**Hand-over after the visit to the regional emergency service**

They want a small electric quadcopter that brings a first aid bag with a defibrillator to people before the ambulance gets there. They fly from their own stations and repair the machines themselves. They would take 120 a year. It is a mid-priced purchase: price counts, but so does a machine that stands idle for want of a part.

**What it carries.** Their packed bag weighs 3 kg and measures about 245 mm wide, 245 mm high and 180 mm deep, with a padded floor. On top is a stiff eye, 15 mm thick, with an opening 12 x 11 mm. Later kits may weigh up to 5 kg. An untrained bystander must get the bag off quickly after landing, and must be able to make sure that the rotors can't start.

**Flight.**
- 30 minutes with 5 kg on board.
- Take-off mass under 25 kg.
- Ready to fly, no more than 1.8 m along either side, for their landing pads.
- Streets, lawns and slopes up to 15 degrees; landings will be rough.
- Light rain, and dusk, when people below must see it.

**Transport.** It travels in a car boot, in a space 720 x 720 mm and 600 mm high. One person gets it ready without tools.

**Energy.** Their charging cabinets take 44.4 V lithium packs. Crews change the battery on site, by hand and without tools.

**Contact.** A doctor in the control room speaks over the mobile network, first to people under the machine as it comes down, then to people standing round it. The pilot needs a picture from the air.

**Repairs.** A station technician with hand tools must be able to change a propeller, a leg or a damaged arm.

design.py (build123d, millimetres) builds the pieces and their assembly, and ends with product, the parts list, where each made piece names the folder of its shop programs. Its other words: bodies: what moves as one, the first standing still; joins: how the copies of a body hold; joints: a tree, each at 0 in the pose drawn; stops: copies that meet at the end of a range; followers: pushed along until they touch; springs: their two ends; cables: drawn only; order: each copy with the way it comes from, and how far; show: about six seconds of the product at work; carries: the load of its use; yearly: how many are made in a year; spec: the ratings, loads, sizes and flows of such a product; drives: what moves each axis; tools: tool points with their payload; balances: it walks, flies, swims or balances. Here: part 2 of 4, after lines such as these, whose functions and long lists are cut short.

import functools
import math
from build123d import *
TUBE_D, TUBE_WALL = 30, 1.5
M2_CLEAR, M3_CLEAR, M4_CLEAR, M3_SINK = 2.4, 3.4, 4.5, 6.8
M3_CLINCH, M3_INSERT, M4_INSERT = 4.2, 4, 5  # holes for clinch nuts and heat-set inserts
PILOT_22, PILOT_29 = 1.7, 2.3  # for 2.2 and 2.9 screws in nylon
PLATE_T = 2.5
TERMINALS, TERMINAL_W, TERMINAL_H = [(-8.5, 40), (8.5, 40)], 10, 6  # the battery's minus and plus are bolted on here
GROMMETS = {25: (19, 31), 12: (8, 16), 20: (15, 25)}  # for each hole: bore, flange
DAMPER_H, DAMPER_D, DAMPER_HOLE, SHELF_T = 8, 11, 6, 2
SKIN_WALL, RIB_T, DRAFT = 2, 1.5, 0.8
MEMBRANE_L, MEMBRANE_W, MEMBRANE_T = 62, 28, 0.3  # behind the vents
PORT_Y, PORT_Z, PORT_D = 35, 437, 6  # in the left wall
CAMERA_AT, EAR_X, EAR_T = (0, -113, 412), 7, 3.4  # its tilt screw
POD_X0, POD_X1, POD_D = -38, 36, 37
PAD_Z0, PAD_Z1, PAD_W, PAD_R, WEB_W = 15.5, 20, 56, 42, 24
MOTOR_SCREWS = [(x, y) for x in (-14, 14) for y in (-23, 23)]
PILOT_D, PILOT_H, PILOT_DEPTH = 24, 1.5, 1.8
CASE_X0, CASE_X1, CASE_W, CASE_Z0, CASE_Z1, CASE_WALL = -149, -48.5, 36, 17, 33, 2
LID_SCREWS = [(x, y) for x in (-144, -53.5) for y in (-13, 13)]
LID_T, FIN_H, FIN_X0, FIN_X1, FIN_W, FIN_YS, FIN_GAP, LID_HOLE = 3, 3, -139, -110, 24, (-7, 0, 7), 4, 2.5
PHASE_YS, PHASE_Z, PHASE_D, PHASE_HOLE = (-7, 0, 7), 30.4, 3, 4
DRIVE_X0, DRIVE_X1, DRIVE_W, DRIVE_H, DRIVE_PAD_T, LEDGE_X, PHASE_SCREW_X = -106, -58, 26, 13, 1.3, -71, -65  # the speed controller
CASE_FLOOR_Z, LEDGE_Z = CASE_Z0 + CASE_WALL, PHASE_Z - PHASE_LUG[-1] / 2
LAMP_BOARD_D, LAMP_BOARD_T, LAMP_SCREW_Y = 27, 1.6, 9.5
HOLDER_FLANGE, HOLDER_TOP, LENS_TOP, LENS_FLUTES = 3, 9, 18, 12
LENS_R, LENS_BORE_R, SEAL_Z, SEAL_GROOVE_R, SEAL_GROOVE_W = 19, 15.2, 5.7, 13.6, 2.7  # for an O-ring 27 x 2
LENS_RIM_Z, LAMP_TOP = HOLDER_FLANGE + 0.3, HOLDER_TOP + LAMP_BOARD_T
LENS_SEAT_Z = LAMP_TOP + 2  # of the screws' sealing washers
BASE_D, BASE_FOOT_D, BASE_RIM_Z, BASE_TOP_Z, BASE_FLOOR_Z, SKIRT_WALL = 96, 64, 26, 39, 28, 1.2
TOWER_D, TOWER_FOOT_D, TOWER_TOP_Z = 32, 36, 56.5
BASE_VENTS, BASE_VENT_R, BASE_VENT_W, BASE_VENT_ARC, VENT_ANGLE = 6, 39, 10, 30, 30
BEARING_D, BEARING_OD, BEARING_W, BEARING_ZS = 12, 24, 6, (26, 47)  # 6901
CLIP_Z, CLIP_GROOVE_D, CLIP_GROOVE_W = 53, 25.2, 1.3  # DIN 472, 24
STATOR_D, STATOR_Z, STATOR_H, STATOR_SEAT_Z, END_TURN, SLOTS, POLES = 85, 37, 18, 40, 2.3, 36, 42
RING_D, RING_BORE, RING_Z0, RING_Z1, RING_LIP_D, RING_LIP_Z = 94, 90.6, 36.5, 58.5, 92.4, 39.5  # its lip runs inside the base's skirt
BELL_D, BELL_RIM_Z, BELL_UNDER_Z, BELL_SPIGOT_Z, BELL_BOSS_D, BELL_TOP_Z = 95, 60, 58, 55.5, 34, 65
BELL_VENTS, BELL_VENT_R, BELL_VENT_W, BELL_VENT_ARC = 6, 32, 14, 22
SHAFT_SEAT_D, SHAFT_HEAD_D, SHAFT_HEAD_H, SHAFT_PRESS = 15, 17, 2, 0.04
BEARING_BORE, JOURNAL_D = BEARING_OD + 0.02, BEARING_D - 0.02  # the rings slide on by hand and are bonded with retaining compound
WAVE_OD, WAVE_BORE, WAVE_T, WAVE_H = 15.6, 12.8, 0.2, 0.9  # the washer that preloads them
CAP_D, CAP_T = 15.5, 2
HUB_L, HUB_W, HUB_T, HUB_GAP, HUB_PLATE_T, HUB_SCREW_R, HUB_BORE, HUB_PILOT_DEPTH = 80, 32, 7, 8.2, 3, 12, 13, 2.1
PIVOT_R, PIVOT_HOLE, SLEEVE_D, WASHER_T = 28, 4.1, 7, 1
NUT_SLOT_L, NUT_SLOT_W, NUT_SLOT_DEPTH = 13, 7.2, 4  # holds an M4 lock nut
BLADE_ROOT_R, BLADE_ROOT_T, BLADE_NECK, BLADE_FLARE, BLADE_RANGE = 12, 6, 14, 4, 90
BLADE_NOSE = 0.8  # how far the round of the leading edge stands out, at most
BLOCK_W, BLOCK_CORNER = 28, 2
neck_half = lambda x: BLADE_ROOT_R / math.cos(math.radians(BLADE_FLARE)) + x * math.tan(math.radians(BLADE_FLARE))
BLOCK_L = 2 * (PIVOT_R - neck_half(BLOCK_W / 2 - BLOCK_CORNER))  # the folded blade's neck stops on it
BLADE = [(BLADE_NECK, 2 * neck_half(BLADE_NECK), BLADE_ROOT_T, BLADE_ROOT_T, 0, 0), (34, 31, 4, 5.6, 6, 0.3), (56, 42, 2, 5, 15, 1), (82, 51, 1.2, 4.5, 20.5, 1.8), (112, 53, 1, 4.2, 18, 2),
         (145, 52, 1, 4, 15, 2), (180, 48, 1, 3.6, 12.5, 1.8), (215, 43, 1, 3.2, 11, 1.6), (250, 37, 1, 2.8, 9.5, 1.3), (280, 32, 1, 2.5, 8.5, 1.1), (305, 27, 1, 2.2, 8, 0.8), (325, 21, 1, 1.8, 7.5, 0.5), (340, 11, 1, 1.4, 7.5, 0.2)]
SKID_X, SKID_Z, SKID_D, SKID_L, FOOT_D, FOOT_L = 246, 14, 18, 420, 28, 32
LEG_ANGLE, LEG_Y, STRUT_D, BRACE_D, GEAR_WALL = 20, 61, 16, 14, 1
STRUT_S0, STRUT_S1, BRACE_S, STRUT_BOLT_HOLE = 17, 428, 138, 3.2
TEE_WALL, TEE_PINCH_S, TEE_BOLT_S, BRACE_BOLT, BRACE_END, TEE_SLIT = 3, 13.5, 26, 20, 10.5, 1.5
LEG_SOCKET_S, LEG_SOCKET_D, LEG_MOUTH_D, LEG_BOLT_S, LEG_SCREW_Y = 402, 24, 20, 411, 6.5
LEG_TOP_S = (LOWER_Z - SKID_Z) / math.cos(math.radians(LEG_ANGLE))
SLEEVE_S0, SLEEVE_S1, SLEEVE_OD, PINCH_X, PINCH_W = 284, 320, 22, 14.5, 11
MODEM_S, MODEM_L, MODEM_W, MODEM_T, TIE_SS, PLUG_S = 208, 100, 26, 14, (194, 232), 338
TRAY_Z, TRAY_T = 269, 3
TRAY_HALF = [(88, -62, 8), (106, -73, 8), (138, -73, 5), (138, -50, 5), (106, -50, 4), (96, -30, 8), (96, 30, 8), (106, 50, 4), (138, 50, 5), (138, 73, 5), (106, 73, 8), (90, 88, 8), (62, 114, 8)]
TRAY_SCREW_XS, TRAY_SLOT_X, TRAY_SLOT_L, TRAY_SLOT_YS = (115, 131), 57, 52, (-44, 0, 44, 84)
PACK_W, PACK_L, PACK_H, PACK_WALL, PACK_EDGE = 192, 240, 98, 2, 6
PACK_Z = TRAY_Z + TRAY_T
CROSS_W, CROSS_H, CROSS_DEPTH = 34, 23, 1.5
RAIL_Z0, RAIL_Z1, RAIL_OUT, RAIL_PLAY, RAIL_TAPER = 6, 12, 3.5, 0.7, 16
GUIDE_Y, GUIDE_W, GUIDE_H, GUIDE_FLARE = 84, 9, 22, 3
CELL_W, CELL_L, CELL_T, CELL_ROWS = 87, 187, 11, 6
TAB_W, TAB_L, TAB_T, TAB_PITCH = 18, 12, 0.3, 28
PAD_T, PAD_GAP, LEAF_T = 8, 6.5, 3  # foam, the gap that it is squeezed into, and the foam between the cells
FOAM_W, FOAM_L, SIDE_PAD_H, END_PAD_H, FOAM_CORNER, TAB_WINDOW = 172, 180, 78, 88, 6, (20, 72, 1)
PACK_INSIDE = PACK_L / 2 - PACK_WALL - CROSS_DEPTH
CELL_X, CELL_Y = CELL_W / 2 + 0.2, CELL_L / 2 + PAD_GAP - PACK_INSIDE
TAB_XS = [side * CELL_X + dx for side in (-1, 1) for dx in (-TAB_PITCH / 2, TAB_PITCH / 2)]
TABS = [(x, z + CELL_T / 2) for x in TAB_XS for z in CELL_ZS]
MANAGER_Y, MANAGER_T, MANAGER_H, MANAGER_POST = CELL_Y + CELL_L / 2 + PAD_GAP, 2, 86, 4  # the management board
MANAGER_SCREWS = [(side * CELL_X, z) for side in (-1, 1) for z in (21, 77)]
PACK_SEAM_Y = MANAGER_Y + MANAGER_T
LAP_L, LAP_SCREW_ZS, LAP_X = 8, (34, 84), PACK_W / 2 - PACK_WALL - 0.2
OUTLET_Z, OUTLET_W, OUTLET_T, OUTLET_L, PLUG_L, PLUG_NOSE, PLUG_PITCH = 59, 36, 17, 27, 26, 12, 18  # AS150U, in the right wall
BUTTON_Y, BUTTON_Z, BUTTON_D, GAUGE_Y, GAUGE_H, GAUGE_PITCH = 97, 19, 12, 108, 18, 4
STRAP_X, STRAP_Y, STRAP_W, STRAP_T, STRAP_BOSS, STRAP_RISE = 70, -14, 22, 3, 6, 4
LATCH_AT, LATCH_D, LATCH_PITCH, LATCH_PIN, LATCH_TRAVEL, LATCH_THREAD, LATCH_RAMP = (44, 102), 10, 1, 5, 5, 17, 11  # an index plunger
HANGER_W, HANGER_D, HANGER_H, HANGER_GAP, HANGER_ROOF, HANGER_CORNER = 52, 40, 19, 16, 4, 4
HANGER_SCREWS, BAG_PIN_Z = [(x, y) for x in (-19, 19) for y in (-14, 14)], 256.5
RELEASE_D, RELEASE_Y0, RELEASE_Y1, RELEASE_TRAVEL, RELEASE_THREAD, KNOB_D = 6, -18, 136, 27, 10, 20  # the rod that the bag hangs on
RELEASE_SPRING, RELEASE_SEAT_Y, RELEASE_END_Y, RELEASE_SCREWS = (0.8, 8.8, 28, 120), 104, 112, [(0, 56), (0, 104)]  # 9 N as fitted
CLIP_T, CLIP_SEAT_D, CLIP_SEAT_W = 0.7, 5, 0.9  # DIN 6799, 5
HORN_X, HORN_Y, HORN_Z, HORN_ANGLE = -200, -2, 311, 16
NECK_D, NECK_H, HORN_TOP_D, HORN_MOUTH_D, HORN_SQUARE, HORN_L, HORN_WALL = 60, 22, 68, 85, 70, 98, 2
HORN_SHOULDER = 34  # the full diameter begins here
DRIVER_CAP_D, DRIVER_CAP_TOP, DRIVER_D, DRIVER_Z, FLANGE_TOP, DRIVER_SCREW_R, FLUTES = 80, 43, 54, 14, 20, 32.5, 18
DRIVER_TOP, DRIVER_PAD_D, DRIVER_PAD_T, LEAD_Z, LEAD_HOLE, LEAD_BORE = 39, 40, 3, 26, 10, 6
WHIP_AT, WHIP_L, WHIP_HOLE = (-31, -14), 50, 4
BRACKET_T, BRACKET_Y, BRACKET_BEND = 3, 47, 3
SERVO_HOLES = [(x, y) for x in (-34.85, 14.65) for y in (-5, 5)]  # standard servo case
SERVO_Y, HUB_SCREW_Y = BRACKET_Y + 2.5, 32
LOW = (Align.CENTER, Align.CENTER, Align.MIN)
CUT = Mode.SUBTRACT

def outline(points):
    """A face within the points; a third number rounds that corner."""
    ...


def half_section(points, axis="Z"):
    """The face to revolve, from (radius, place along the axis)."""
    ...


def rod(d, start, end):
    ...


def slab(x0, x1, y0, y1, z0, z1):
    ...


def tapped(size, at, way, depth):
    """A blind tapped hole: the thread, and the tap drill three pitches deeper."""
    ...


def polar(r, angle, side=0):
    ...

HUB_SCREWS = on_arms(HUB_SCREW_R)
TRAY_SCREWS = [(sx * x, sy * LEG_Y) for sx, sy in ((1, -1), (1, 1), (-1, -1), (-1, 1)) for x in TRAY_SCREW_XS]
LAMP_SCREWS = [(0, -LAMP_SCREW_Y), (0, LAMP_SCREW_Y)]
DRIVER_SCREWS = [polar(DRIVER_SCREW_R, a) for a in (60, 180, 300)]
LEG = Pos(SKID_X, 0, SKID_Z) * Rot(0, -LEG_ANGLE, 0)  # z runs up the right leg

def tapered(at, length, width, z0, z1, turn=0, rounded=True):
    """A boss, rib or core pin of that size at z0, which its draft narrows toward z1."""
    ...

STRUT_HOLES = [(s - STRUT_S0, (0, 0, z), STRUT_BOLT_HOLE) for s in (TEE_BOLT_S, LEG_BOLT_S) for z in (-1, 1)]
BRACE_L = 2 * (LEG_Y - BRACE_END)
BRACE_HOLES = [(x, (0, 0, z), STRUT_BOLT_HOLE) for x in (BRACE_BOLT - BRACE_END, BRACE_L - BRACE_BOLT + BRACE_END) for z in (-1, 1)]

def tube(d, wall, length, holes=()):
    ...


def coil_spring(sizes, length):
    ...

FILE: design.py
def make_controller_lid():
    """The speed controller's heat sink."""
    with BuildPart() as lid:
        with BuildSketch():
            with Locations(((CASE_X0 + CASE_X1) / 2, 0)):
                RectangleRounded(CASE_X1 - CASE_X0, CASE_W, 1.5)
        extrude(amount=LID_T)
        add(slab(FIN_X0, FIN_X1, -FIN_W / 2, FIN_W / 2, LID_T, LID_T + FIN_H))
        for y in FIN_YS:
            add(slab(FIN_X0, FIN_X1, y - FIN_GAP / 2, y + FIN_GAP / 2, LID_T, LID_T + FIN_H), mode=CUT)
        with Locations(*[(x, y, LID_T) for x, y in LID_SCREWS]):
            Hole(LID_HOLE / 2)
    return lid.part


def make_lamp_holder():
    """Plugs the pod's end; z runs out along the arm."""
    r, land, z0, z1 = TUBE_D / 2 - 0.15, LENS_BORE_R - 0.3, SEAL_Z - SEAL_GROOVE_W / 2, SEAL_Z + SEAL_GROOVE_W / 2
    with BuildPart() as holder:
        revolve(half_section([(12, -13), (r - 0.8, -13), (r, -12.2), (r, 0), (POD_D / 2, 0), (POD_D / 2, HOLDER_FLANGE), (land, HOLDER_FLANGE), (land, z0), (SEAL_GROOVE_R, z0), (SEAL_GROOVE_R, z1), (land, z1),
                              (land, HOLDER_TOP - 0.6), (land - 0.6, HOLDER_TOP), (6.5, HOLDER_TOP), (6.5, 0), (12, -2)]), Axis.Z)
        with Locations(*[(x, y, HOLDER_TOP) for x, y in LAMP_SCREWS]):
            Hole(PILOT_22 / 2, 7)
    return holder.part


def make_lamp_board():
    with BuildPart() as board:
        Cylinder(LAMP_BOARD_D / 2, LAMP_BOARD_T, align=LOW)
        with Locations(*[(x, y, LAMP_BOARD_T) for x, y in LAMP_SCREWS]):
            Hole(M2_CLEAR / 2)
    return board.part


LENS_INSIDE = [(0, LENS_TOP - 1), (LENS_BORE_R - 0.12, LENS_TOP - 3.6, 1), (LENS_BORE_R + 0.02, LENS_RIM_Z + 0.6), (LENS_BORE_R + 0.6, LENS_RIM_Z)]


def make_lamp_lens():
    """Its two bosses clamp the board."""
    with BuildPart() as lens:
        revolve(half_section([(LENS_R, LENS_RIM_Z), (LENS_R - 0.2, LENS_TOP - 2, 4), (0, LENS_TOP + 1), *LENS_INSIDE]), Axis.Z)
        add([tapered(polar(20.5, 360 * k / LENS_FLUTES), 5.9, 5.9, LENS_TOP + 2, HOLDER_FLANGE + 4) for k in range(LENS_FLUTES)], mode=CUT)
        add([tapered(at, 8, 8, LENS_TOP - 1.5, LAMP_TOP) for at in LAMP_SCREWS])
        add([hole for at in LAMP_SCREWS for hole in (tapered(at, 5.6, 5.6, LENS_TOP + 2, LENS_SEAT_Z), rod(M2_CLEAR, (*at, LAMP_TOP), (*at, LENS_SEAT_Z)))], mode=CUT)
    return lens.part


# Motor
def vent_slots(count, radius, width, arc):
    return [Rot(0, 0, 360 * k / count) * SlotArc(Edge.make_circle(radius, Plane.XY, VENT_ANGLE - arc / 2, VENT_ANGLE + arc / 2), width, mode=Mode.PRIVATE) for k in range(count)]


BASE_UNDERSIDE = [(PILOT_D / 2 - 0.4, PAD_Z1 - PILOT_H), (PILOT_D / 2 - 0.03, PAD_Z1 - PILOT_H + 0.4), (PILOT_D / 2 - 0.03, PAD_Z1), (BASE_FOOT_D / 2, PAD_Z1), (BASE_D / 2, BASE_RIM_Z), (BASE_D / 2, BASE_TOP_Z)]
BASE_TOWER = [(TOWER_D / 2 - 0.5, TOWER_TOP_Z), (TOWER_D / 2 - 0.02, TOWER_TOP_Z - 0.5), (TOWER_D / 2 - 0.02, STATOR_SEAT_Z), (TOWER_FOOT_D / 2, STATOR_SEAT_Z), (TOWER_FOOT_D / 2, BASE_TOP_Z)]
BASE_BORE = [(BEARING_OD / 2 + 0.4, TOWER_TOP_Z), (BEARING_BORE / 2, TOWER_TOP_Z - 0.4), (BEARING_BORE / 2, BEARING_ZS[0]), (10.3, BEARING_ZS[0]), (10.3, PAD_Z1 - PILOT_H)]


def make_motor_base():
    with BuildSketch() as vents:
        add(vent_slots(BASE_VENTS, BASE_VENT_R, BASE_VENT_W, BASE_VENT_ARC))
    with BuildPart() as base:
        revolve(half_section(BASE_UNDERSIDE + BASE_TOWER[::-1] + BASE_BORE), Axis.Z)
        revolve(half_section([(TOWER_FOOT_D / 2, BASE_FLOOR_Z), (BASE_D / 2 - SKIRT_WALL, BASE_FLOOR_Z), (BASE_D / 2 - SKIRT_WALL, BASE_TOP_Z), (TOWER_FOOT_D / 2, BASE_TOP_Z)]), Axis.Z, mode=CUT)
        add(rod(CLIP_GROOVE_D, (0, 0, CLIP_Z), (0, 0, CLIP_Z + CLIP_GROOVE_W)), mode=CUT)
        extrude(vents.sketch, BASE_TOP_Z, mode=CUT)
        with Locations(*[(x, y, BASE_FLOOR_Z) for x, y in MOTOR_SCREWS]):
            Hole(4 / 2)
        for y in PHASE_YS:
            add(rod(PHASE_HOLE, (-BASE_D, y, PHASE_Z), (-STATOR_D / 2, y, PHASE_Z)), mode=CUT)
    return base.part


BELL_TOP = [(BELL_BOSS_D / 2 - 0.5, BELL_TOP_Z), (BELL_BOSS_D / 2, BELL_TOP_Z - 0.5), (BELL_BOSS_D / 2, 63), (43, BELL_RIM_Z), (BELL_D / 2, BELL_RIM_Z), (BELL_D / 2, RING_Z1)]
BELL_SPIGOT = [(RING_BORE / 2 - 0.4, BELL_SPIGOT_Z), (RING_BORE / 2 - 0.03, BELL_SPIGOT_Z + 0.4), (RING_BORE / 2 - 0.03, RING_Z1), (BELL_D / 2, RING_Z1)]
BELL_INSIDE = [(43, BELL_SPIGOT_Z), (43, BELL_UNDER_Z), (SHAFT_SEAT_D / 2 + 0.3, BELL_UNDER_Z), (SHAFT_SEAT_D / 2, BELL_UNDER_Z + 0.3), (SHAFT_SEAT_D / 2, BELL_TOP_Z)]


def make_motor_bell():
    with BuildSketch() as vents:
        add(vent_slots(BELL_VENTS, BELL_VENT_R, BELL_VENT_W, BELL_VENT_ARC))
    with BuildPart() as bell:
        revolve(half_section(BELL_TOP + BELL_SPIGOT[-2::-1] + BELL_INSIDE), Axis.Z)
        extrude(vents.sketch, BELL_TOP_Z, mode=CUT)
        with Locations(*[(x, y, BELL_TOP_Z) for x, y in HUB_SCREWS]):
            Hole(3 / 2)
    return bell.part


def ring(outer, bore, z0, z1, edge=0.0):
    with BuildPart() as piece:
        with BuildSketch(Plane.XY.offset(z0)):
            Circle(outer / 2)
            Circle(bore / 2, mode=CUT)
        extrude(amount=z1 - z0)
        if edge:
            chamfer(piece.edges().filter_by(GeomType.CIRCLE), edge)
    return piece.part


RING_OUTSIDE = [(RING_LIP_D / 2, RING_Z0), (RING_LIP_D / 2, RING_LIP_Z), (RING_D / 2, RING_LIP_Z), (RING_D / 2, RING_Z1)]


def make_flux_ring():
    with BuildPart() as flux_ring:
        revolve(half_section([(RING_BORE / 2, RING_Z0), *RING_OUTSIDE, (RING_BORE / 2, RING_Z1)]), Axis.Z)
    return flux_ring.part


SHAFT_THREAD, SHOULDER_Z = 10, BEARING_ZS[1] + BEARING_W + WAVE_H
SHAFT_PROFILE = [(BEARING_D / 2 - 0.5, BEARING_ZS[0]), (JOURNAL_D / 2, BEARING_ZS[0] + 0.5), (JOURNAL_D / 2, SHOULDER_Z), (SHAFT_SEAT_D / 2 - 0.2, SHOULDER_Z), ((SHAFT_SEAT_D + SHAFT_PRESS) / 2, SHOULDER_Z + 1),
                 ((SHAFT_SEAT_D + SHAFT_PRESS) / 2, BELL_TOP_Z), (SHAFT_HEAD_D / 2 - 0.03, BELL_TOP_Z), (SHAFT_HEAD_D / 2 - 0.03, BELL_TOP_Z + SHAFT_HEAD_H)]


def make_motor_shaft():
    with BuildPart() as shaft:
        revolve(half_section([(0, BEARING_ZS[0]), *SHAFT_PROFILE, (0, SHAFT_PROFILE[-1][1])]), Axis.Z)
        add(tapped(5, (0, 0, BEARING_ZS[0]), (0, 0, 1), SHAFT_THREAD), mode=CUT)
    return shaft.part


SPACER_SIZES = (BEARING_OD - 0.1, 21, 0, BEARING_ZS[1] - BEARING_ZS[0] - BEARING_W)
CAP_SIZES = (CAP_D, 5.3, 0, CAP_T)
SLEEVE_SIZES = (SLEEVE_D, PIVOT_HOLE, 0, HUB_GAP)


def make_bearing_spacer():
    return ring(*SPACER_SIZES)


def make_shaft_cap():
    return ring(*CAP_SIZES)


# Propeller
def hub_outline():
    x, y = HUB_L / 2, HUB_W / 2
    return outline([(sx * px, sy * py, r) for sx, sy, way in ((1, 1, 1), (-1, 1, -1), (-1, -1, 1), (1, -1, -1)) for px, py, r in [(x, 10, 9), (BLOCK_L / 2 + 2, y, 20)][::way]])


def make_propeller_hub():
    with BuildPart() as hub:
        extrude(hub_outline(), HUB_T)
        with BuildSketch(Plane.XY.offset(HUB_T)):
            RectangleRounded(BLOCK_L, BLOCK_W, BLOCK_CORNER)
        extrude(amount=HUB_GAP)
        Cylinder(SHAFT_HEAD_D / 2, HUB_PILOT_DEPTH, align=LOW, mode=CUT)
        with Locations((0, 0, HUB_T + HUB_GAP)):
            Hole(HUB_BORE / 2)
            with Locations(*HUB_SCREWS):
                Hole(M3_CLEAR / 2)
            with Locations((-PIVOT_R, 0), (PIVOT_R, 0)):
                Hole(PIVOT_HOLE / 2)
        with BuildSketch():
            with Locations((-PIVOT_R, 0), (PIVOT_R, 0)):
                SlotOverall(NUT_SLOT_L, NUT_SLOT_W)
        extrude(amount=NUT_SLOT_DEPTH, mode=CUT)
    return hub.part


def make_hub_plate():
    with BuildPart() as plate:
        extrude(hub_outline(), HUB_PLATE_T)
        with Locations(*[(x, y, HUB_PLATE_T) for x, y in HUB_SCREWS]):
            Hole(M3_CLEAR / 2)
        with Locations((-PIVOT_R, 0, HUB_PLATE_T), (PIVOT_R, 0, HUB_PLATE_T)):
            Hole(PIVOT_HOLE / 2)
    return plate.part


def make_blade_sleeve():
    return ring(*SLEEVE_SIZES)


def blade_line(row, side):
    """Points across a blade from its leading edge: side 1 is the back, -1 the face, 0 midway."""
    x, width, edge, thick, pitch, camber = row
    points = []
    for u in (0, 0.08, 0.2, 0.35, 0.55, 0.78, 1):
        y = width * (0.5 - u)
        fullness = u ** 0.7 * (1 - u) / 0.316
        points.append((x, y, y * math.tan(math.radians(pitch)) + camber * 4 * u * (1 - u) + side * (edge + (thick - edge) * fullness) / 2))
    return points


def across(points):
    return Edge.make_spline([Vector(p) for p in points], parameters=[(p[1] - points[0][1]) / (points[-1][1] - points[0][1]) for p in points])


@functools.cache
def make_blade_ccw():
    sections = []
    for row in BLADE:
        back, face = blade_line(row, 1), blade_line(row, -1)
        rounded = Vector(blade_line(row, 0)[0]) + Vector(0, min(row[2] / 2, BLADE_NOSE) - 0.05, 0)
        nose = Edge.make_line(face[0], back[0]) if row is BLADE[0] else Edge.make_three_point_arc(face[0], rounded, back[0])
        sections.append(Wire([across(back), Edge.make_line(back[-1], face[-1]), across(face[::-1]), nose]))
    tx, ty = polar(BLADE_ROOT_R, 90 + BLADE_FLARE)
    with BuildPart() as blade:
        with BuildSketch():
            Circle(BLADE_ROOT_R)
            add(outline([(tx, ty), (tx, -ty), (BLADE_NECK, -neck_half(BLADE_NECK)), (BLADE_NECK, neck_half(BLADE_NECK))]))
            Circle(SLEEVE_D / 2 + 0.1, mode=CUT)
        extrude(amount=BLADE_ROOT_T / 2, both=True)
        add(Solid.make_loft(sections))
    return blade.part


def make_blade_cw():
    with BuildPart() as blade:
        add(make_blade_ccw().mirror(Plane.XZ))
    return blade.part


# Landing gear
def make_strut():
    return tube(STRUT_D, GEAR_WALL, STRUT_S1 - STRUT_S0, STRUT_HOLES)


def make_skid():
    return tube(SKID_D, GEAR_WALL, SKID_L)


def make_brace():
    return tube(BRACE_D, GEAR_WALL, BRACE_L, BRACE_HOLES)


def tee(run, length, branch, height, seat, *bolts):
    """Slit through its branch, so that its bolts draw it onto both tubes."""
    with BuildPart() as fitting:
        Cylinder(run / 2 + TEE_WALL, length, rotation=(90, 0, 0))
        Cylinder(branch / 2 + TEE_WALL - 0.2, height, align=LOW)
        add([rod(8.5, (-run, 0, z), (run, 0, z)) for z in bolts], mode=CUT)
        add([rod(8.5, (-LEG_MOUTH_D / 2, 0, z), (LEG_MOUTH_D / 2, 0, z)) for z in bolts])  # flat seats for bolt and nut
        r, y = run / 2 + 0.05, length / 2
        revolve(outline([(0, -y), (r + 0.6, -y), (r, 0.6 - y), (r, y - 0.6), (r + 0.6, y), (0, y)]), Axis.Y, mode=CUT)
        r = branch / 2 + 0.05
        revolve(half_section([(0, seat), (r, seat), (r, height - 0.6), (r + 0.6, height), (0, height)]), Axis.Z, mode=CUT)
        Box(TEE_SLIT, length, height, align=LOW, mode=CUT)
        add([rod(M3_CLEAR, (-run, 0, z), (run, 0, z)) for z in bolts], mode=CUT)
    return fitting.part


def make_skid_tee():
    return tee(SKID_D, 34, STRUT_D, 34, STRUT_S0, TEE_PINCH_S, TEE_BOLT_S)


def make_brace_tee():
    return tee(STRUT_D, 30, BRACE_D, 28, BRACE_END, BRACE_BOLT)


LEG_SOCKET_H, LEG_BORE_H, LEG_THREAD = LEG_TOP_S - LEG_SOCKET_S, STRUT_S1 - LEG_SOCKET_S, 9
LEG_PROFILE = [(LEG_MOUTH_D / 2 - 0.5, 0), (LEG_MOUTH_D / 2, 0.5), (LEG_MOUTH_D / 2, 14), (LEG_SOCKET_D / 2, 20), (LEG_SOCKET_D / 2, LEG_SOCKET_H + 5)]
LEG_BORE = [(STRUT_D / 2 + 0.55, 0), (STRUT_D / 2 + 0.05, 0.5), (STRUT_D / 2 + 0.05, LEG_BORE_H), (0, LEG_BORE_H)]


def make_leg_socket():
    """z runs up the strut from the mouth; the slanted top lies against the lower plate."""
    top = Pos(0, 0, LEG_SOCKET_H) * Rot(0, LEG_ANGLE, 0)
    with BuildPart() as socket:
        revolve(half_section(LEG_PROFILE + [(0, LEG_PROFILE[-1][1])] + LEG_BORE[::-1]), Axis.Z)
        add(top * slab(-20, 20, -20, 20, 0, 20), mode=CUT)
        for y in (-LEG_SCREW_Y, LEG_SCREW_Y):
            add(top * tapped(4, (0, y, 0), (0, 0, -1), LEG_THREAD), mode=CUT)
        add(rod(STRUT_BOLT_HOLE, (-STRUT_D, 0, LEG_BOLT_S - LEG_SOCKET_S), (STRUT_D, 0, LEG_BOLT_S - LEG_SOCKET_S)), mode=CUT)
    return socket.part


PINCH_S = (SLEEVE_S0 + SLEEVE_S1) / 2


def rail_section(y, x0, x1, grow=0):
    """Across a battery rail or its groove, at y."""
    return Plane.XZ.offset(-y) * outline([(x0, RAIL_Z0 - grow), (x1, RAIL_Z0 - grow), (x1, RAIL_Z1 + grow), (x0, RAIL_Z1 + grow)])


def make_tray_bracket():
    """Clamps both struts of a leg and carries a side of the tray; the battery runs in one groove, flared at its mouths. z = 0 is the tray's top."""
    inner = PACK_W / 2 + RAIL_PLAY
    groove = lambda y, flare: rail_section(y, inner - 1, inner + RAIL_OUT + flare, RAIL_PLAY + flare)
    throat = GUIDE_Y - 2 * GUIDE_FLARE
    with BuildPart() as bracket:
        extrude(Plane.XZ * outline([(inner, 0), (inner + GUIDE_W, 0), (inner + GUIDE_W, GUIDE_H - 4), (inner + GUIDE_W - 4, GUIDE_H), (inner, GUIDE_H)]), GUIDE_Y, both=True)
        for y in (-LEG_Y, LEG_Y):
            leg = Pos(0, y, -PACK_Z) * LEG
            extrude(Plane.XZ.offset(-y) * outline([(inner, 0), (138, 0), (146, 10), (139, 24), (122, 21), (inner, 28)]), 10.5, both=True)
            add(leg * rod(SLEEVE_OD, (0, 0, SLEEVE_S0), (0, 0, SLEEVE_S1)))
            extrude(leg * (Plane.XZ * outline([(0, PINCH_S - 5), (PINCH_X + 4.5, PINCH_S - 5, 3), (PINCH_X + 4.5, PINCH_S + 5, 3), (0, PINCH_S + 5)])), PINCH_W / 2, both=True)
            add(leg * rod(STRUT_D + 0.1, (0, 0, SLEEVE_S0 - 20), (0, 0, SLEEVE_S1)), mode=CUT)
            add(leg * slab(0, 30, -TEE_SLIT / 2, TEE_SLIT / 2, SLEEVE_S0 - 20, SLEEVE_S1), mode=CUT)
            add(leg * rod(M3_CLEAR, (PINCH_X, -PINCH_W, PINCH_S), (PINCH_X, PINCH_W, PINCH_S)), mode=CUT)
            add([rod(M4_INSERT, (x, y, 0), (x, y, 9)) for x in TRAY_SCREW_XS], mode=CUT)
        loft([groove(-GUIDE_Y, GUIDE_FLARE), groove(-throat, 0), groove(throat, 0), groove(GUIDE_Y, GUIDE_FLARE)], ruled=True, mode=CUT)
    return bracket.part


def make_tray():
    with BuildPart() as tray:
        with BuildSketch():
            add(outline(TRAY_HALF + [(-x, y, r) for x, y, r in TRAY_HALF[::-1]]))
            with Locations(*[(side * (TRAY_SLOT_X - 8 * (y > 60)), y) for side in (-1, 1) for y in TRAY_SLOT_YS]):
                SlotOverall(TRAY_SLOT_L, 12, mode=CUT)
            with Locations(*TRAY_SCREWS):
                Circle(M4_CLEAR / 2, mode=CUT)
            with Locations(LATCH_AT):
                Circle(LATCH_D / 2, mode=CUT)
        extrude(amount=TRAY_T)
        with Locations(*[(x, y, TRAY_T) for x, y in HANGER_SCREWS + RELEASE_SCREWS]):
            CounterSinkHole(M3_CLEAR / 2, M3_SINK / 2, counter_sink_angle=90)
    return tray.part


HANGER_THREAD, BAG_PIN_HOLE = 8, RELEASE_D + 0.2


def make_bag_hanger():
    """A fork under the tray, open to both sides; z = 0 is its top."""
    with BuildPart() as hanger:
        with BuildSketch():
            RectangleRounded(HANGER_W, HANGER_D, HANGER_CORNER)
        extrude(amount=-HANGER_H)
        add(slab(-HANGER_W, HANGER_W, -HANGER_GAP / 2, HANGER_GAP / 2, -HANGER_H, -HANGER_ROOF), mode=CUT)
        add(rod(BAG_PIN_HOLE, (0, -HANGER_D, BAG_PIN_Z - TRAY_Z), (0, HANGER_D, BAG_PIN_Z - TRAY_Z)), mode=CUT)
        for x, y in HANGER_SCREWS:
            add(tapped(3, (x, y, 0), (0, 0, -1), HANGER_THREAD), mode=CUT)
    return hanger.part


RELEASE_CLIP_Y = HANGER_D / 2  # the clip stops on the hanger one way, and on the guide the other
RELEASE_SPRING_L = RELEASE_SEAT_Y - RELEASE_CLIP_Y - CLIP_T
RELEASE_NOSE, RELEASE_TAIL = [(1.5, RELEASE_Y0), (RELEASE_D / 2, RELEASE_Y0 + 4)], [(RELEASE_D / 2 - 0.6, RELEASE_Y1), (RELEASE_D / 2, RELEASE_Y1 - 0.6)]
RELEASE_GROOVE_Y = RELEASE_CLIP_Y - (CLIP_SEAT_W - CLIP_T) / 2


def make_release_rod():
    """Its knob, behind the tray, draws it out of the bag's loop; z runs to the rear"""
    with BuildPart() as piece:
        revolve(half_section([(0, RELEASE_Y0), *RELEASE_NOSE, *RELEASE_TAIL[::-1], (0, RELEASE_Y1)]), Axis.Z)
        add(ring(RELEASE_D + 1, CLIP_SEAT_D, RELEASE_GROOVE_Y, RELEASE_GROOVE_Y + CLIP_SEAT_W), mode=CUT)
    return piece.part


def make_release_spring():
    return coil_spring(RELEASE_SPRING, RELEASE_SPRING_L)


def make_release_guide():
    """Houses the spring, about the rod's axis"""
    mouth, top = RELEASE_CLIP_Y + CLIP_T + RELEASE_TRAVEL, TRAY_Z - BAG_PIN_Z
    with BuildPart() as guide:
        extrude(Plane.XZ.offset(-mouth) * outline([(-7, top), (-7, -7, 6.9), (7, -7, 6.9), (7, top)]), RELEASE_END_Y - mouth, dir=(0, 1, 0))
        add(rod(RELEASE_SPRING[1] + 0.7, (0, mouth, 0), (0, RELEASE_SEAT_Y, 0)), mode=CUT)
        add(rod(RELEASE_D + 0.5, (0, RELEASE_SEAT_Y, 0), (0, RELEASE_END_Y, 0)), mode=CUT)
        with Locations(*[(x, y, top) for x, y in RELEASE_SCREWS]):
            Hole(M3_INSERT / 2, 6)
    return guide.part


# Battery, from the middle of its underside
def pack_section(inset=0):
    x, z0, z1, edge = PACK_W / 2 - inset, inset, PACK_H - inset, PACK_EDGE - 0.6 * inset
    return outline([(-x + edge, z0), (x - edge, z0), (x, z0 + edge), (x, z1 - edge), (x - edge, z1), (-x + edge, z1), (-x, z1 - edge), (-x, z0 + edge)])


across_pack = lambda y: Plane.XZ.offset(-y)


def pack_shell(way):
    end = PACK_L / 2
    with BuildPart() as shell:
        loft([across_pack(PACK_SEAM_Y) * pack_section(), across_pack(way * (end - 4)) * pack_section(), across_pack(way * end) * pack_section(3)], ruled=True)
        extrude(across_pack(PACK_SEAM_Y) * pack_section(PACK_WALL), PACK_INSIDE - way * PACK_SEAM_Y, dir=(0, way, 0), mode=CUT)
        for x in (-1, 1):
            for z0, z1 in ((5, (PACK_H - CROSS_H) / 2), ((PACK_H + CROSS_H) / 2, PACK_H - 5)):
                add(slab(x * CROSS_W / 2, x * (PACK_W / 2 - 7), way * (end - CROSS_DEPTH), way * end, z0, z1), mode=CUT)
    return shell.part


LAP_Y, LIP_X = PACK_SEAM_Y - LAP_L / 2, LAP_X - PACK_WALL
STRAP_SCREWS = [(-STRAP_X, STRAP_Y), (STRAP_X, STRAP_Y)]


def make_battery_front():
    """The tub for the cells, with a rail on each side that tapers at its leading end."""
    root, tip, stop = PACK_W / 2 - 1, PACK_W / 2 + RAIL_OUT, -GUIDE_Y - 0.1
    with BuildPart() as rail:
        loft([rail_section(stop, root, tip), rail_section(GUIDE_Y - RAIL_TAPER, root, tip), rail_section(GUIDE_Y, root, PACK_W / 2 + 0.8, -2)], ruled=True)
        add(slab(root, tip, stop - 10, stop, RAIL_Z0, GUIDE_H))  # stops on the bracket
    with BuildPart() as shell:
        add(pack_shell(-1))
        add([rail.part, rail.part.mirror(Plane.YZ)])
        with Locations(*[(x, y, PACK_H) for x, y in STRAP_SCREWS]):
            Cone(11, 7, STRAP_BOSS, align=LOW)
        with Locations(*[(x, y, PACK_H + STRAP_BOSS) for x, y in STRAP_SCREWS]):
            Hole(M4_INSERT / 2, 6.5)
        add([rod(M3_CLEAR, (-PACK_W, LAP_Y, z), (PACK_W, LAP_Y, z)) for z in LAP_SCREW_ZS], mode=CUT)
    return shell.part

def make_battery_rear():
    """The cap: its lip enters the tub, its ribs and bosses carry the management board, and a ramp under it leads the latch to its hole"""
    (x, y), side, seat = LATCH_AT, PACK_W / 2, PACK_SEAM_Y + MANAGER_POST
    with BuildPart() as lip:
        extrude(across_pack(PACK_SEAM_Y) * pack_section(side - LAP_X), LAP_L, dir=(0, -1, 0))
        extrude(across_pack(PACK_SEAM_Y) * pack_section(1), 3, dir=(0, 1, 0))
        extrude(across_pack(PACK_SEAM_Y) * pack_section(side - LIP_X), LAP_L, both=True, mode=CUT)
        add([slab(s * (LAP_X - 6), s * (LAP_X - 1), PACK_SEAM_Y - LAP_L, PACK_SEAM_Y, z - 4.5, z + 4.5) for s in (-1, 1) for z in LAP_SCREW_ZS])
        add([rod(M3_INSERT, (s * LAP_X, LAP_Y, z), (s * (LAP_X - 5), LAP_Y, z)) for s in (-1, 1) for z in LAP_SCREW_ZS], mode=CUT)
    with BuildPart() as shell:
        add([pack_shell(1), lip.part])
        add([slab(u - 1.25, u + 1.25, PACK_SEAM_Y, PACK_INSIDE, 1, PACK_H - 1) for u in (-CELL_X, CELL_X)])
        add([rod(7, (u, PACK_SEAM_Y, z), (u, seat, z)) for u, z in MANAGER_SCREWS], mode=CUT)
        add([rod(11, (u, seat, z), (u, PACK_INSIDE, z)) for u, z in MANAGER_SCREWS])
        add([hole for u, z in MANAGER_SCREWS for hole in (rod(M3_CLEAR, (u, seat, z), (u, seat + 3, z)), rod(7, (u, seat + 3, z), (u, PACK_L, z)))], mode=CUT)
        add(slab(x - 7, x + 7, y - 7, PACK_INSIDE, 1, LATCH_TRAVEL + 3))
        add(rod(LATCH_PIN + 0.5, (x, y, 0), (x, y, LATCH_TRAVEL + 1)), mode=CUT)
        extrude(Plane.YZ.offset(x) * outline([(PACK_L / 2 - LATCH_RAMP, 0), (PACK_L / 2, 0), (PACK_L / 2, LATCH_TRAVEL + 0.5)]), LATCH_PIN / 2 + 1.5, both=True, mode=CUT)
        add(slab(LIP_X, side, PACK_SEAM_Y - LAP_L, PACK_SEAM_Y + OUTLET_T + 0.2, OUTLET_Z - OUTLET_W / 2 - 0.2, OUTLET_Z + OUTLET_W / 2 + 0.2), mode=CUT)
        add(slab(LIP_X, side - 1, PACK_SEAM_Y, PACK_INSIDE, BUTTON_Z - GAUGE_H / 2, BUTTON_Z + GAUGE_H / 2))
        with BuildSketch(Plane.YZ.offset(side)):  # for the button and the four lights of the charge gauge
            with Locations((BUTTON_Y, BUTTON_Z)):
                Circle(BUTTON_D / 2)
            with Locations((GAUGE_Y, BUTTON_Z)), GridLocations(0, GAUGE_PITCH, 1, 4):
                Circle(1)
        extrude(amount=LIP_X - side, mode=CUT)
    return shell.part


def foam(length, width, thickness, windows=()):
    with BuildPart() as pad:
        with BuildSketch():
            RectangleRounded(length, width, FOAM_CORNER)
            for x in windows:
                with Locations((x, 0)):
                    RectangleRounded(*TAB_WINDOW, mode=CUT)
        extrude(amount=thickness)
    return pad.part


def make_cell_pad():
    """Under and over the stack."""
    return foam(FOAM_W, FOAM_L, PAD_T)


def make_cell_leaf():
    """Between two layers of cells, to take up their swelling."""
    return foam(FOAM_W, FOAM_L, LEAF_T)


def make_side_pad():
    return foam(FOAM_L, SIDE_PAD_H, PAD_T)


def make_end_pad():
    """The tabs pass through the rear one."""
    return foam(FOAM_W, END_PAD_H, PAD_T, TAB_XS)


# Loudspeaker
def make_horn():
    """Re-entrant: the sound runs down the middle tube, back up the cup and out round it."""
    top, neck, r0, r1 = -NECK_H / 2, NECK_D / 2, HORN_TOP_D / 2, HORN_MOUTH_D / 2
    hub_y = HUB_SCREW_Y - HORN_Y
    with BuildPart() as horn:
        revolve(half_section([(0, top), (r0, top, 5), (r1, -HORN_SHOULDER, 70), (r1, -HORN_L), (0, -HORN_L)]), Axis.Z)
        Box(HORN_SQUARE, HORN_SQUARE, 2 * HORN_L, mode=Mode.INTERSECT)
        with BuildPart(mode=CUT):
            revolve(half_section([(0, top - 3), (r0 - HORN_WALL, top - 3, 8), (r1 - HORN_WALL, -HORN_SHOULDER - 1, 68), (r1 - HORN_WALL, -HORN_L), (0, -HORN_L)]), Axis.Z)
            Box(HORN_SQUARE - 2 * HORN_WALL, HORN_SQUARE - 2 * HORN_WALL, 2 * HORN_L, mode=Mode.INTERSECT)
        Cylinder(neck, NECK_H)
        with PolarLocations(neck + 1.5, FLUTES):
            Cylinder(3, NECK_H, mode=CUT)
        with Locations((0, 0, -top)):
            Cylinder(DRIVER_CAP_D / 2 - 3.3, FLANGE_TOP + top, align=LOW)
        add(rod(21, (0, 0, 0), (0, hub_y + 4.5, 0)))  # boss for the servo's hub
        for angle in (0, 90):
            with Locations((0, 0, -62)):
                Box(HORN_SQUARE - 2, 1.6, 24, rotation=(0, 0, angle))
        revolve(half_section([(0, -45), (19, -45), (19, 6 - HORN_L), (15, -HORN_L - 3), (0, -HORN_L - 3)]), Axis.Z)
        revolve(half_section([(0, -45), (17.4, -45), (17, 8 - HORN_L), (0, 4 - HORN_L)]), Axis.Z, mode=CUT)
        add(rod(22, (0, 0, -HORN_L - 3), (0, 0, -HORN_L)), mode=CUT)
        revolve(half_section([(0, top), (9, top), (11.5, -80), (0, -80)]), Axis.Z)
        revolve(half_section([(0, FLANGE_TOP), (DRIVER_D / 2 + 0.2, FLANGE_TOP), (DRIVER_D / 2 + 0.2, DRIVER_Z), (6, DRIVER_Z), (10, -80), (0, -80)]), Axis.Z, mode=CUT)
        with Locations(*[(x, y, FLANGE_TOP) for x, y in DRIVER_SCREWS]):
            Hole(PILOT_29 / 2, 7.5)
        add(rod(10.3, (0, hub_y - 9, 0), (0, hub_y + 5, 0)), mode=CUT)
        add(rod(3.2, (0, hub_y, 0), (-11, hub_y, 0)), mode=CUT)
    return horn.part


def make_driver_cap():
    r, low = DRIVER_CAP_D / 2, NECK_H / 2
    with BuildPart() as cap:
        revolve(half_section([(r - 3, low), (r, low), (r, DRIVER_CAP_TOP, 4), (0, DRIVER_CAP_TOP), (0, DRIVER_CAP_TOP - 2), (r - 3, DRIVER_CAP_TOP - 2, 2)]), Axis.Z)
        with Locations((0, 0, low + 3)), PolarLocations(r + 2.5, FLUTES, 10):
            Cylinder(4, DRIVER_CAP_TOP, align=LOW, mode=CUT)
        with Locations(*[(x, y, FLANGE_TOP) for x, y in DRIVER_SCREWS]):
            Cylinder(5.2, DRIVER_CAP_TOP - FLANGE_TOP - 1, align=LOW)
        with Locations(*[(x, y, DRIVER_CAP_TOP) for x, y in DRIVER_SCREWS]):
            CounterBoreHole(3.2 / 2, 3.1, DRIVER_CAP_TOP - FLANGE_TOP - 3)
        add(rod(LEAD_HOLE, (r - 5, 0, LEAD_Z), (r + 1, 0, LEAD_Z)), mode=CUT)
        with Locations((*WHIP_AT, DRIVER_CAP_TOP)):
            Hole(WHIP_HOLE / 2, 5)
    return cap.part


def make_driver_pad():
    """The cap squeezes it by a third, which holds the driver on its seat."""
    with BuildPart() as pad:
        Cylinder(DRIVER_PAD_D / 2, DRIVER_PAD_T, align=LOW)
    return pad.part


BRACKET_X0, BRACKET_X1, BRACKET_END_Y, BRACKET_CORNER = -139 - HORN_X, -108 - HORN_X, 73, 4
BRACKET_SCREWS = [(-x - HORN_X, LEG_Y) for x in TRAY_SCREW_XS]
BRACKET_FOOT_Z = TRAY_Z - HORN_Z
along_horn = lambda side, along: polar(side, -HORN_ANGLE, along)  # x and z of a place beside the tilt axis
BRACKET_TAPS = [along_horn(y, x) for x, y in SERVO_HOLES]


def bracket_upright():
    z = BRACKET_FOOT_Z + BRACKET_BEND
    with BuildSketch() as upright:
        add(outline([(BRACKET_X1, z), (BRACKET_X1, z + 12, 6), (48, -2, 10), (*along_horn(17, 21), 5), (*along_horn(-17, 21), 5), (*along_horn(-17, -41), 5), (*along_horn(17, -41), 5), (*along_horn(17, -18), 5),
                     (BRACKET_X0, z + 12, 6), (BRACKET_X0, z)]))
        with Locations(along_horn(0, -10.1)):
            Rectangle(20.6, 41, rotation=-HORN_ANGLE, mode=CUT)
        with Locations(*BRACKET_TAPS):
            Circle(3 / 2, mode=CUT)
    return upright.sketch


def make_horn_bracket():
    """Bolted under a wing of the tray, it holds the servo behind the horn"""
    y, z = BRACKET_Y + BRACKET_BEND, BRACKET_FOOT_Z + BRACKET_BEND
    with BuildPart() as bracket:
        extrude(Plane.XZ.offset(-BRACKET_Y) * bracket_upright(), BRACKET_T, dir=(0, -1, 0))
        with BuildSketch(Plane.YZ.offset(BRACKET_X0)):
            with Locations((y, z)):
                Circle(BRACKET_BEND + BRACKET_T)
                Circle(BRACKET_BEND, mode=CUT)
                Rectangle(10, 10, align=(Align.MAX, Align.MAX), mode=Mode.INTERSECT)
        extrude(amount=BRACKET_X1 - BRACKET_X0)
        with BuildSketch(Plane.XY.offset(BRACKET_FOOT_Z)):
            add(outline([(BRACKET_X0, y), (BRACKET_X1, y), (BRACKET_X1, BRACKET_END_Y, BRACKET_CORNER), (BRACKET_X0, BRACKET_END_Y, BRACKET_CORNER)]))
            with Locations(*BRACKET_SCREWS):
                Circle(M4_CLEAR / 2, mode=CUT)
        extrude(amount=-BRACKET_T)
    return bracket.part


# Bought units
def make_stator_core():
    """A toothed ring on six spokes."""
    with BuildPart() as core:
        with BuildSketch(Plane.XY.offset(STATOR_Z)):
            Circle(STATOR_D / 2)
            with PolarLocations(35.5, SLOTS, 180 / SLOTS):
                Trapezoid(4.4, 11, 85, rotation=90, mode=CUT)
            with PolarLocations(STATOR_D / 2, SLOTS, 180 / SLOTS):
                Rectangle(4, 1.4, mode=CUT)
            Circle(27.5, mode=CUT)
        extrude(amount=STATOR_H)
        with BuildSketch(Plane.XY.offset(STATOR_SEAT_Z)):
            Circle(TOWER_D / 2 + 2.5)
            with PolarLocations(23, 6):
                Rectangle(10, 4)
            Circle(TOWER_D / 2, mode=CUT)
        extrude(amount=STATOR_Z + STATOR_H - STATOR_SEAT_Z)
    return core.part


def make_stator_winding():
    """The coils, their end turns and the block where the three phases are joined; a little over half of this room is copper."""
    with BuildPart() as winding:
        for z in (STATOR_Z - END_TURN, STATOR_Z + STATOR_H):
            revolve(half_section([(29.5, z, 1), (41.2, z, 1), (41.2, z + END_TURN, 1), (29.5, z + END_TURN, 1)]), Axis.Z)
        with BuildSketch(Plane.XY.offset(STATOR_Z)):
            with PolarLocations(35.5, SLOTS, 180 / SLOTS):
                Trapezoid(3.9, 9.6, 85, rotation=90)
        extrude(amount=STATOR_H)
        add(slab(-38, -32, -9, 9, BASE_FLOOR_Z + 0.6, STATOR_Z - 1))
    return winding.part


def make_magnet_set():
    """Forty-two magnets on a thin carrier."""
    with BuildPart() as magnets:
        with BuildSketch(Plane.XY.offset(STATOR_Z)):
            Circle(RING_BORE / 2 - 0.03)
            Circle(STATOR_D / 2 + 0.5, mode=CUT)
            with PolarLocations(STATOR_D / 2 + 1, POLES):
                Rectangle(3, 1.2, mode=CUT)
        extrude(amount=BELL_SPIGOT_Z - STATOR_Z)
    return magnets.part


def make_bearing_inner():
    return ring(15.8, BEARING_D, 0, BEARING_W)


def make_bearing_outer():
    return ring(BEARING_OD, 16.2, 0, BEARING_W)


def make_wave_washer():
    """Three waves, at its working height."""
    wave = (WAVE_H - WAVE_T) / 2
    edge = lambda d: Edge.make_spline([(*polar(d / 2, a), wave + wave * math.cos(math.radians(3 * a))) for a in range(0, 360, 10)], periodic=True)
    with BuildPart() as washer:
        extrude(Face.make_surface_from_curves(edge(WAVE_BORE), edge(WAVE_OD)), WAVE_T, dir=(0, 0, 1))
    return washer.part


def make_circlip():
    with BuildPart() as clip:
        with BuildSketch():
            Circle(CLIP_GROOVE_D / 2)
            with Locations((0, -0.5)):
                Circle(10.5, mode=CUT)
            with Locations((-4.6, -9.2), (4.6, -9.2)):
                Circle(2)
                Circle(1, mode=CUT)
            Rectangle(5.2, CLIP_GROOVE_D, align=(Align.CENTER, Align.MAX), mode=CUT)
        extrude(amount=1.2)
    return clip.part


def unit(length, width, height, corner=3):
    """The case of an electronic module, standing on z = 0."""
    with BuildPart() as case:
        with BuildSketch():
            RectangleRounded(length, width, corner)
        extrude(amount=height)
        chamfer(case.faces().sort_by(Axis.Z)[-1].edges(), min(1, corner / 2))
    return case.part


def make_speed_controller():
    """It lies on the case's floor, with its three phase terminals on a ledge toward the motor."""
    with BuildPart() as controller:
        add(Pos((DRIVE_X0 + DRIVE_X1) / 2, 0, CASE_FLOOR_Z) * unit(DRIVE_X1 - DRIVE_X0, DRIVE_W, DRIVE_H, 2))
        add(slab(LEDGE_X, DRIVE_X1, -DRIVE_W, DRIVE_W, LEDGE_Z, CASE_Z1), mode=CUT)
        with Locations(*[(PHASE_SCREW_X, y, LEDGE_Z) for y in PHASE_YS]):
            Hole(3 / 2, 7)
    return controller.part


def make_thermal_pad():
    with BuildPart() as pad:
        Box(30, 24, DRIVE_PAD_T, align=LOW)
    return pad.part


def ring_lug(hole, width, thickness, reach, barrel):
    """Its palm lies on z = 0, and the lead leaves along x."""
    neck = (width / 2 + reach) / 2 - 1
    with BuildPart() as lug:
        with BuildSketch():
            Circle(width / 2)
            Rectangle(neck + 1, barrel - 0.6, align=(Align.MIN, Align.CENTER))
            Circle(hole / 2, mode=CUT)
        extrude(amount=thickness)
        add(rod(barrel - 0.1, (neck, 0, barrel / 2), (reach, 0, barrel / 2)))
        add(rod(0.65 * barrel, (neck + 1.5, 0, barrel / 2), (reach, 0, barrel / 2)), mode=CUT)
    return lug.part


def make_battery_terminal():
    with BuildPart() as terminal:
        add(unit(TERMINAL_W, TERMINAL_W, TERMINAL_H, 0.6))
        Cylinder(5 / 2, TERMINAL_H, align=LOW, mode=CUT)
    return terminal.part


def make_flight_controller():
    with BuildPart() as controller:
        add(unit(62, 44, 14, 4))
        with Locations(*[(x, y, 6) for x in (-31, 31) for y in (-15, -5, 5, 15)]):
            Box(2, 8, 4, mode=CUT)  # keyed signal sockets
    return controller.part


def make_satellite_receiver():
    with BuildPart() as receiver:
        revolve(half_section([(0, 0), (25, 0), (25, 14, 5), (0, 14)]), Axis.Z)
    return receiver.part


def make_radio():
    return unit(58, 36, 13)


def make_modem():
    return unit(MODEM_W, MODEM_L, MODEM_T, 4)


def make_management_board():
    """As it stands in the pack. The cells' tabs pass through its slots and are soldered on the open side."""
    y = PACK_SEAM_Y
    with BuildPart() as board:
        with BuildSketch(across_pack(y)):
            with Locations((0, PACK_H / 2)):
                RectangleRounded(FOAM_W, MANAGER_H, 4)
            with Locations(*[(x, z - TAB_T / 2) for x, z in TABS]):
                Rectangle(TAB_W + 1, 1.5, align=(Align.CENTER, Align.MIN), mode=CUT)
        extrude(amount=MANAGER_T)
        with Locations((0, y + 1.5, PACK_H / 2)), Locations(*[(x, 0, z) for x in (-8, 8) for z in (-27, -9, 9, 27)]):
            Box(11, 3, 14)  # switching transistors
        add(slab(-84, -72, y, y + 6, 28, 69))  # fuse
        add(slab(76, 85, y, y + 6, BUTTON_Z - GAUGE_H / 2, BUTTON_Z + GAUGE_H / 2))
        add(slab(80, LIP_X - 0.2, y + 4, GAUGE_Y + 3, BUTTON_Z - GAUGE_H / 2, BUTTON_Z + GAUGE_H / 2))  # sealed button and charge gauge
        add([rod(6, (x, y, z), (x, y + MANAGER_POST, z)) for x, z in MANAGER_SCREWS])
        add([rod(3, (x, MANAGER_Y, z), (x, y + MANAGER_POST, z)) for x, z in MANAGER_SCREWS], mode=CUT)
    return board.part


def make_cell():
    with BuildPart() as cell:
        with BuildSketch(Plane.XZ):
            RectangleRounded(CELL_W, CELL_T, 2, align=(Align.CENTER, Align.MIN))
        extrude(amount=CELL_L / 2, both=True)
        with Locations((0, (CELL_L + TAB_L) / 2, CELL_T / 2)), GridLocations(TAB_PITCH, 0, 2, 1):
            Box(TAB_W, TAB_L, TAB_T)
    return cell.part


def make_battery_outlet():
    """Its mouth lies on z = 0."""
    with BuildPart() as outlet:
        Box(OUTLET_W, OUTLET_T, OUTLET_L, align=(Align.CENTER, Align.CENTER, Align.MAX))
        with BuildSketch():
            RectangleRounded(OUTLET_W - 3, OUTLET_T - 3, 4)
        extrude(amount=-PLUG_NOSE - 0.5, mode=CUT)
    return outlet.part


def make_battery_plug():
    with BuildPart() as plug:
        add(unit(OUTLET_W, OUTLET_T, PLUG_L, 5))
        with BuildSketch():
            RectangleRounded(OUTLET_W - 3.1, OUTLET_T - 3.1, 4)
        extrude(amount=-PLUG_NOSE)
    return plug.part


def make_battery_strap():
    """Its ends lie on z = 0."""
    under = [(STRAP_X + 9, 0), (STRAP_X - 9, 0), (STRAP_X - 25, STRAP_RISE)]
    under += [(-x, z) for x, z in under[::-1]]
    with BuildPart() as strap:
        extrude(Plane.XZ * outline(under + [(x, z + STRAP_T) for x, z in under[::-1]]), STRAP_W / 2, both=True)
        with Locations((-STRAP_X, 0, STRAP_T), (STRAP_X, 0, STRAP_T)):
            Hole(M4_CLEAR / 2)
    return strap.part


def make_latch_body():
    """The hexagon's underside lies on z = 0, and the thread points to -z."""
    with BuildPart() as body:
        add(hexagon(13, 6, LATCH_PIN + 0.06))
        add(ring(LATCH_D, LATCH_PIN + 0.06, -LATCH_THREAD, 0))
    return body.part


def make_latch_pin():
    r, tip = LATCH_PIN / 2, -LATCH_THREAD - LATCH_TRAVEL
    with BuildPart() as pin:
        revolve(half_section([(0, tip), (r - 0.4, tip), (r, tip + 0.4), (r, 6.3), (6.5, 6.3), (6.5, 13, 6), (11.5, 19, 3), (7, 26.3, 5), (0, 26.3)]), Axis.Z)
    return pin.part


def make_release_knob():
    with BuildPart() as knob:
        with Locations((0, 0, 0.4 * KNOB_D)):
            Sphere(KNOB_D / 2)
        split(bisect_by=Plane.XY)
        Cylinder(RELEASE_D / 2, RELEASE_THREAD + 2, align=LOW, mode=CUT)
    return knob.part


def plug_pair(width, height, length):
    with BuildPart() as pair:
        extrude(Plane.YZ.offset(-2) * outline([(-width / 2, 0), (width / 2 - 2, 0), (width / 2, 2), (width / 2, height - 2), (width / 2 - 2, height), (-width / 2, height)]), length + 2)
        add(slab(length * 0.58, length * 0.58 + 0.6, -width, width, height - 0.6, height), mode=CUT)
    return pair.part


def make_arm_plug():
    return plug_pair(15.5, 8.2, 31)


def make_horn_plug():
    return plug_pair(15.5, 8.2, 28)


def make_camera():
    """From its tilt screw; it looks along -y."""
    with BuildPart() as camera:
        with Locations((0, 0, -14)):
            Box(36, 20, 16)
        fillet(camera.edges(), 3)
        extrude(Plane.YZ * outline([(-4.5, -8), (4.5, -8), (4.5, 4.4, 3), (-4.5, 4.4, 3)]), EAR_X - EAR_T / 2 - 0.05, both=True)
        add(rod(13, (0, 0, -14), (0, -15, -14)))
        add(rod(9, (0, -14, -14), (0, -15, -14)), mode=CUT)
        add(rod(9, (0, 0, -14), (0, 0, -26)))
        add(rod(3, (-EAR_X, 0, 0), (EAR_X, 0, 0)), mode=CUT)
    return camera.part


def make_antenna():
    with BuildPart() as antenna:
        revolve(half_section([(0, 4.5), (3, 4.5), (3, 0), (4.5, 0), (4.5, -7), (3.3, -9), (3.3, -92, 2), (0, -92)]), Axis.Z)
    return antenna.part


def make_horn_whip():
    with BuildPart() as whip:
        stud = WHIP_HOLE / 2 - 0.05
        revolve(half_section([(0, -2), (stud, -2), (stud, 0), (2.6, 0), (2.6, 10), (0.8, 16), (0.8, WHIP_L, 0.6), (0, WHIP_L)]), Axis.Z)
    return whip.part


def make_vent_membrane():
    with BuildPart() as membrane:
        with BuildSketch():
            RectangleRounded(MEMBRANE_L, MEMBRANE_W, 2)
        extrude(amount=MEMBRANE_T)
    return membrane.part


def make_port_plug():
    r = PORT_D / 2
    with BuildPart() as plug:
        revolve(half_section([(0, -SKIN_WALL - 2), (r - 0.5, -SKIN_WALL - 2), (r + 0.5, -SKIN_WALL), (r, -SKIN_WALL), (r, 0), (r + 1.5, 0), (r + 1.5, 1, 0.8), (0, 1)]), Axis.Z)
    return plug.part


def make_safety_switch():
    with BuildPart() as switch:
        Box(21, 15, 2, align=LOW)
        add(slab(-9.5, 9.5, -6.35, 6.35, -11, 0))
        add(slab(-3.9, 3.9, -2.4, 2.4, -17.1, -11))
        extrude(Plane.XZ * outline([(-8.3, 2), (8.3, 2), (8.3, 5.1), (-8.3, 3.1)]), 5, both=True)
    return switch.part


def grommet(hole):
    r, (bore, flange) = hole / 2, GROMMETS[hole]
    with BuildPart() as piece:
        revolve(half_section([(bore / 2, -2), (r, -2), (r + 1, 0), (r, 0), (r, PLATE_T), (flange / 2, PLATE_T), (flange / 2, PLATE_T + 2), (bore / 2, PLATE_T + 2)]), Axis.Z)
    return piece.part


def make_lead_bush():
    with BuildPart() as bush:
        revolve(half_section([(LEAD_BORE / 2, -6), (LEAD_HOLE / 2 + 0.25, -6), (LEAD_HOLE / 2 + 0.25, 0), (LEAD_HOLE / 2 + 1.5, 0), (LEAD_HOLE / 2 + 1.5, 1.5), (LEAD_BORE / 2, 1.5)]), Axis.Z)
    return bush.part


def make_damper():
    """A thin hollow ball, pulled through a hole in each plate; on four of them the shelf swings at about 24 Hz, half the rotors' speed."""
    neck, middle = DAMPER_HOLE / 2, DAMPER_H / 2
    outside = [(neck - 0.5, -SHELF_T - 1.5), (neck + 1, -SHELF_T), (neck, -SHELF_T), (neck, 0), (neck + 1.2, 0), (neck + 1.2, 1)]
    inside = [(neck - 1.3, -SHELF_T - 1.5), (neck - 1.3, 1.3), (neck + 0.5, 1.3)]
    whole = lambda half, belly: [*half, (belly, middle, 2), *[(r, DAMPER_H - z) for r, z in half[::-1]]]
    with BuildPart() as damper:
        revolve(half_section(whole(outside, DAMPER_D / 2) + whole(inside, DAMPER_D / 2 - 0.8)[::-1]), Axis.Z)
    return damper.part


def make_servo_case():
    """The ears' underside lies on z = 0; the output is on the z axis."""
    with BuildPart() as case:
        add(slab(-30.3, 10.1, -10, 10, -26.7, 10))
        fillet(case.edges().filter_by(Axis.Z), 1)
        with BuildSketch():
            with Locations((-10.1, 0)):
                RectangleRounded(54.5, 20, 1.6)
            with Locations(*SERVO_HOLES):
                Circle(4.4 / 2, mode=CUT)
        extrude(amount=2.5)
        add(rod(13, (0, 0, 10), (0, 0, 11.6)))
        add(rod(6.06, (0, 0, 2), (0, 0, 11.6)), mode=CUT)
    return case.part


def make_servo_output():
    with BuildPart() as output:
        revolve(half_section([(0, 2.2), (3, 2.2), (3, 11.8), (5, 11.8), (5, 26), (4.5, 26.5), (0, 26.5)]), Axis.Z)
        add(rod(3, (0, -6, SERVO_Y - HUB_SCREW_Y), (0, 6, SERVO_Y - HUB_SCREW_Y)), mode=CUT)
    return output.part


def make_horn_driver():
    with BuildPart() as driver:
        revolve(half_section([(6, DRIVER_Z), (DRIVER_D / 2, DRIVER_Z), (DRIVER_D / 2, 32), (22, 34), (22, DRIVER_TOP), (0, DRIVER_TOP), (0, DRIVER_Z + 4), (6, DRIVER_Z + 4)]), Axis.Z)
    return driver.part


def make_skid_cap():
    with BuildPart() as cap:
        revolve(half_section([(0, -3), (FOOT_D / 2, -3, 4), (FOOT_D / 2, FOOT_L - 10), (FOOT_D / 2 - 2, FOOT_L - 3), (SKID_D / 2 - 0.25, FOOT_L - 3), (SKID_D / 2 - 0.25, 0), (0, 0)]), Axis.Z)
    return cap.part


def cable_tie(corners):
    """Drawn tight round a strut and the unit that lies against it, on the +y side, given by two opposite corners (x, y)."""
    def loop(grow):
        r = STRUT_D / 2 + grow
        (x0, y0), (x1, y1) = corners
        near = [(x1 + grow, y0 - grow / 2), (x1 + grow, y1 + grow), (x0 - grow, y1 + grow), (x0 - grow, y0 - grow / 2)]
        touch = [polar(r, math.degrees(math.atan2(y, x) + way * math.acos(r / math.hypot(x, y)))) for (x, y), way in ((near[0], -1), (near[-1], 1))]
        return Face(Wire([*Wire.make_polygon([touch[0], *near, touch[1]], close=False).edges(), Edge.make_three_point_arc(touch[1], (0, -r), touch[0])]))
    with BuildPart() as tie:
        extrude(loop(1.1), 1.8, both=True)
        add(slab(-3, 3, -STRUT_D / 2 - 4.5, -STRUT_D / 2 - 0.5, -3, 3))
        extrude(loop(0), 3, both=True, mode=CUT)
    return tie.part


def make_modem_tie():
    return cable_tie([(-MODEM_W / 2, STRUT_D / 2), (MODEM_W / 2, STRUT_D / 2 + MODEM_T)])


def make_plug_tie():
    return cable_tie([(-7.75, STRUT_D / 2), (7.75, STRUT_D / 2 + 8.2)])
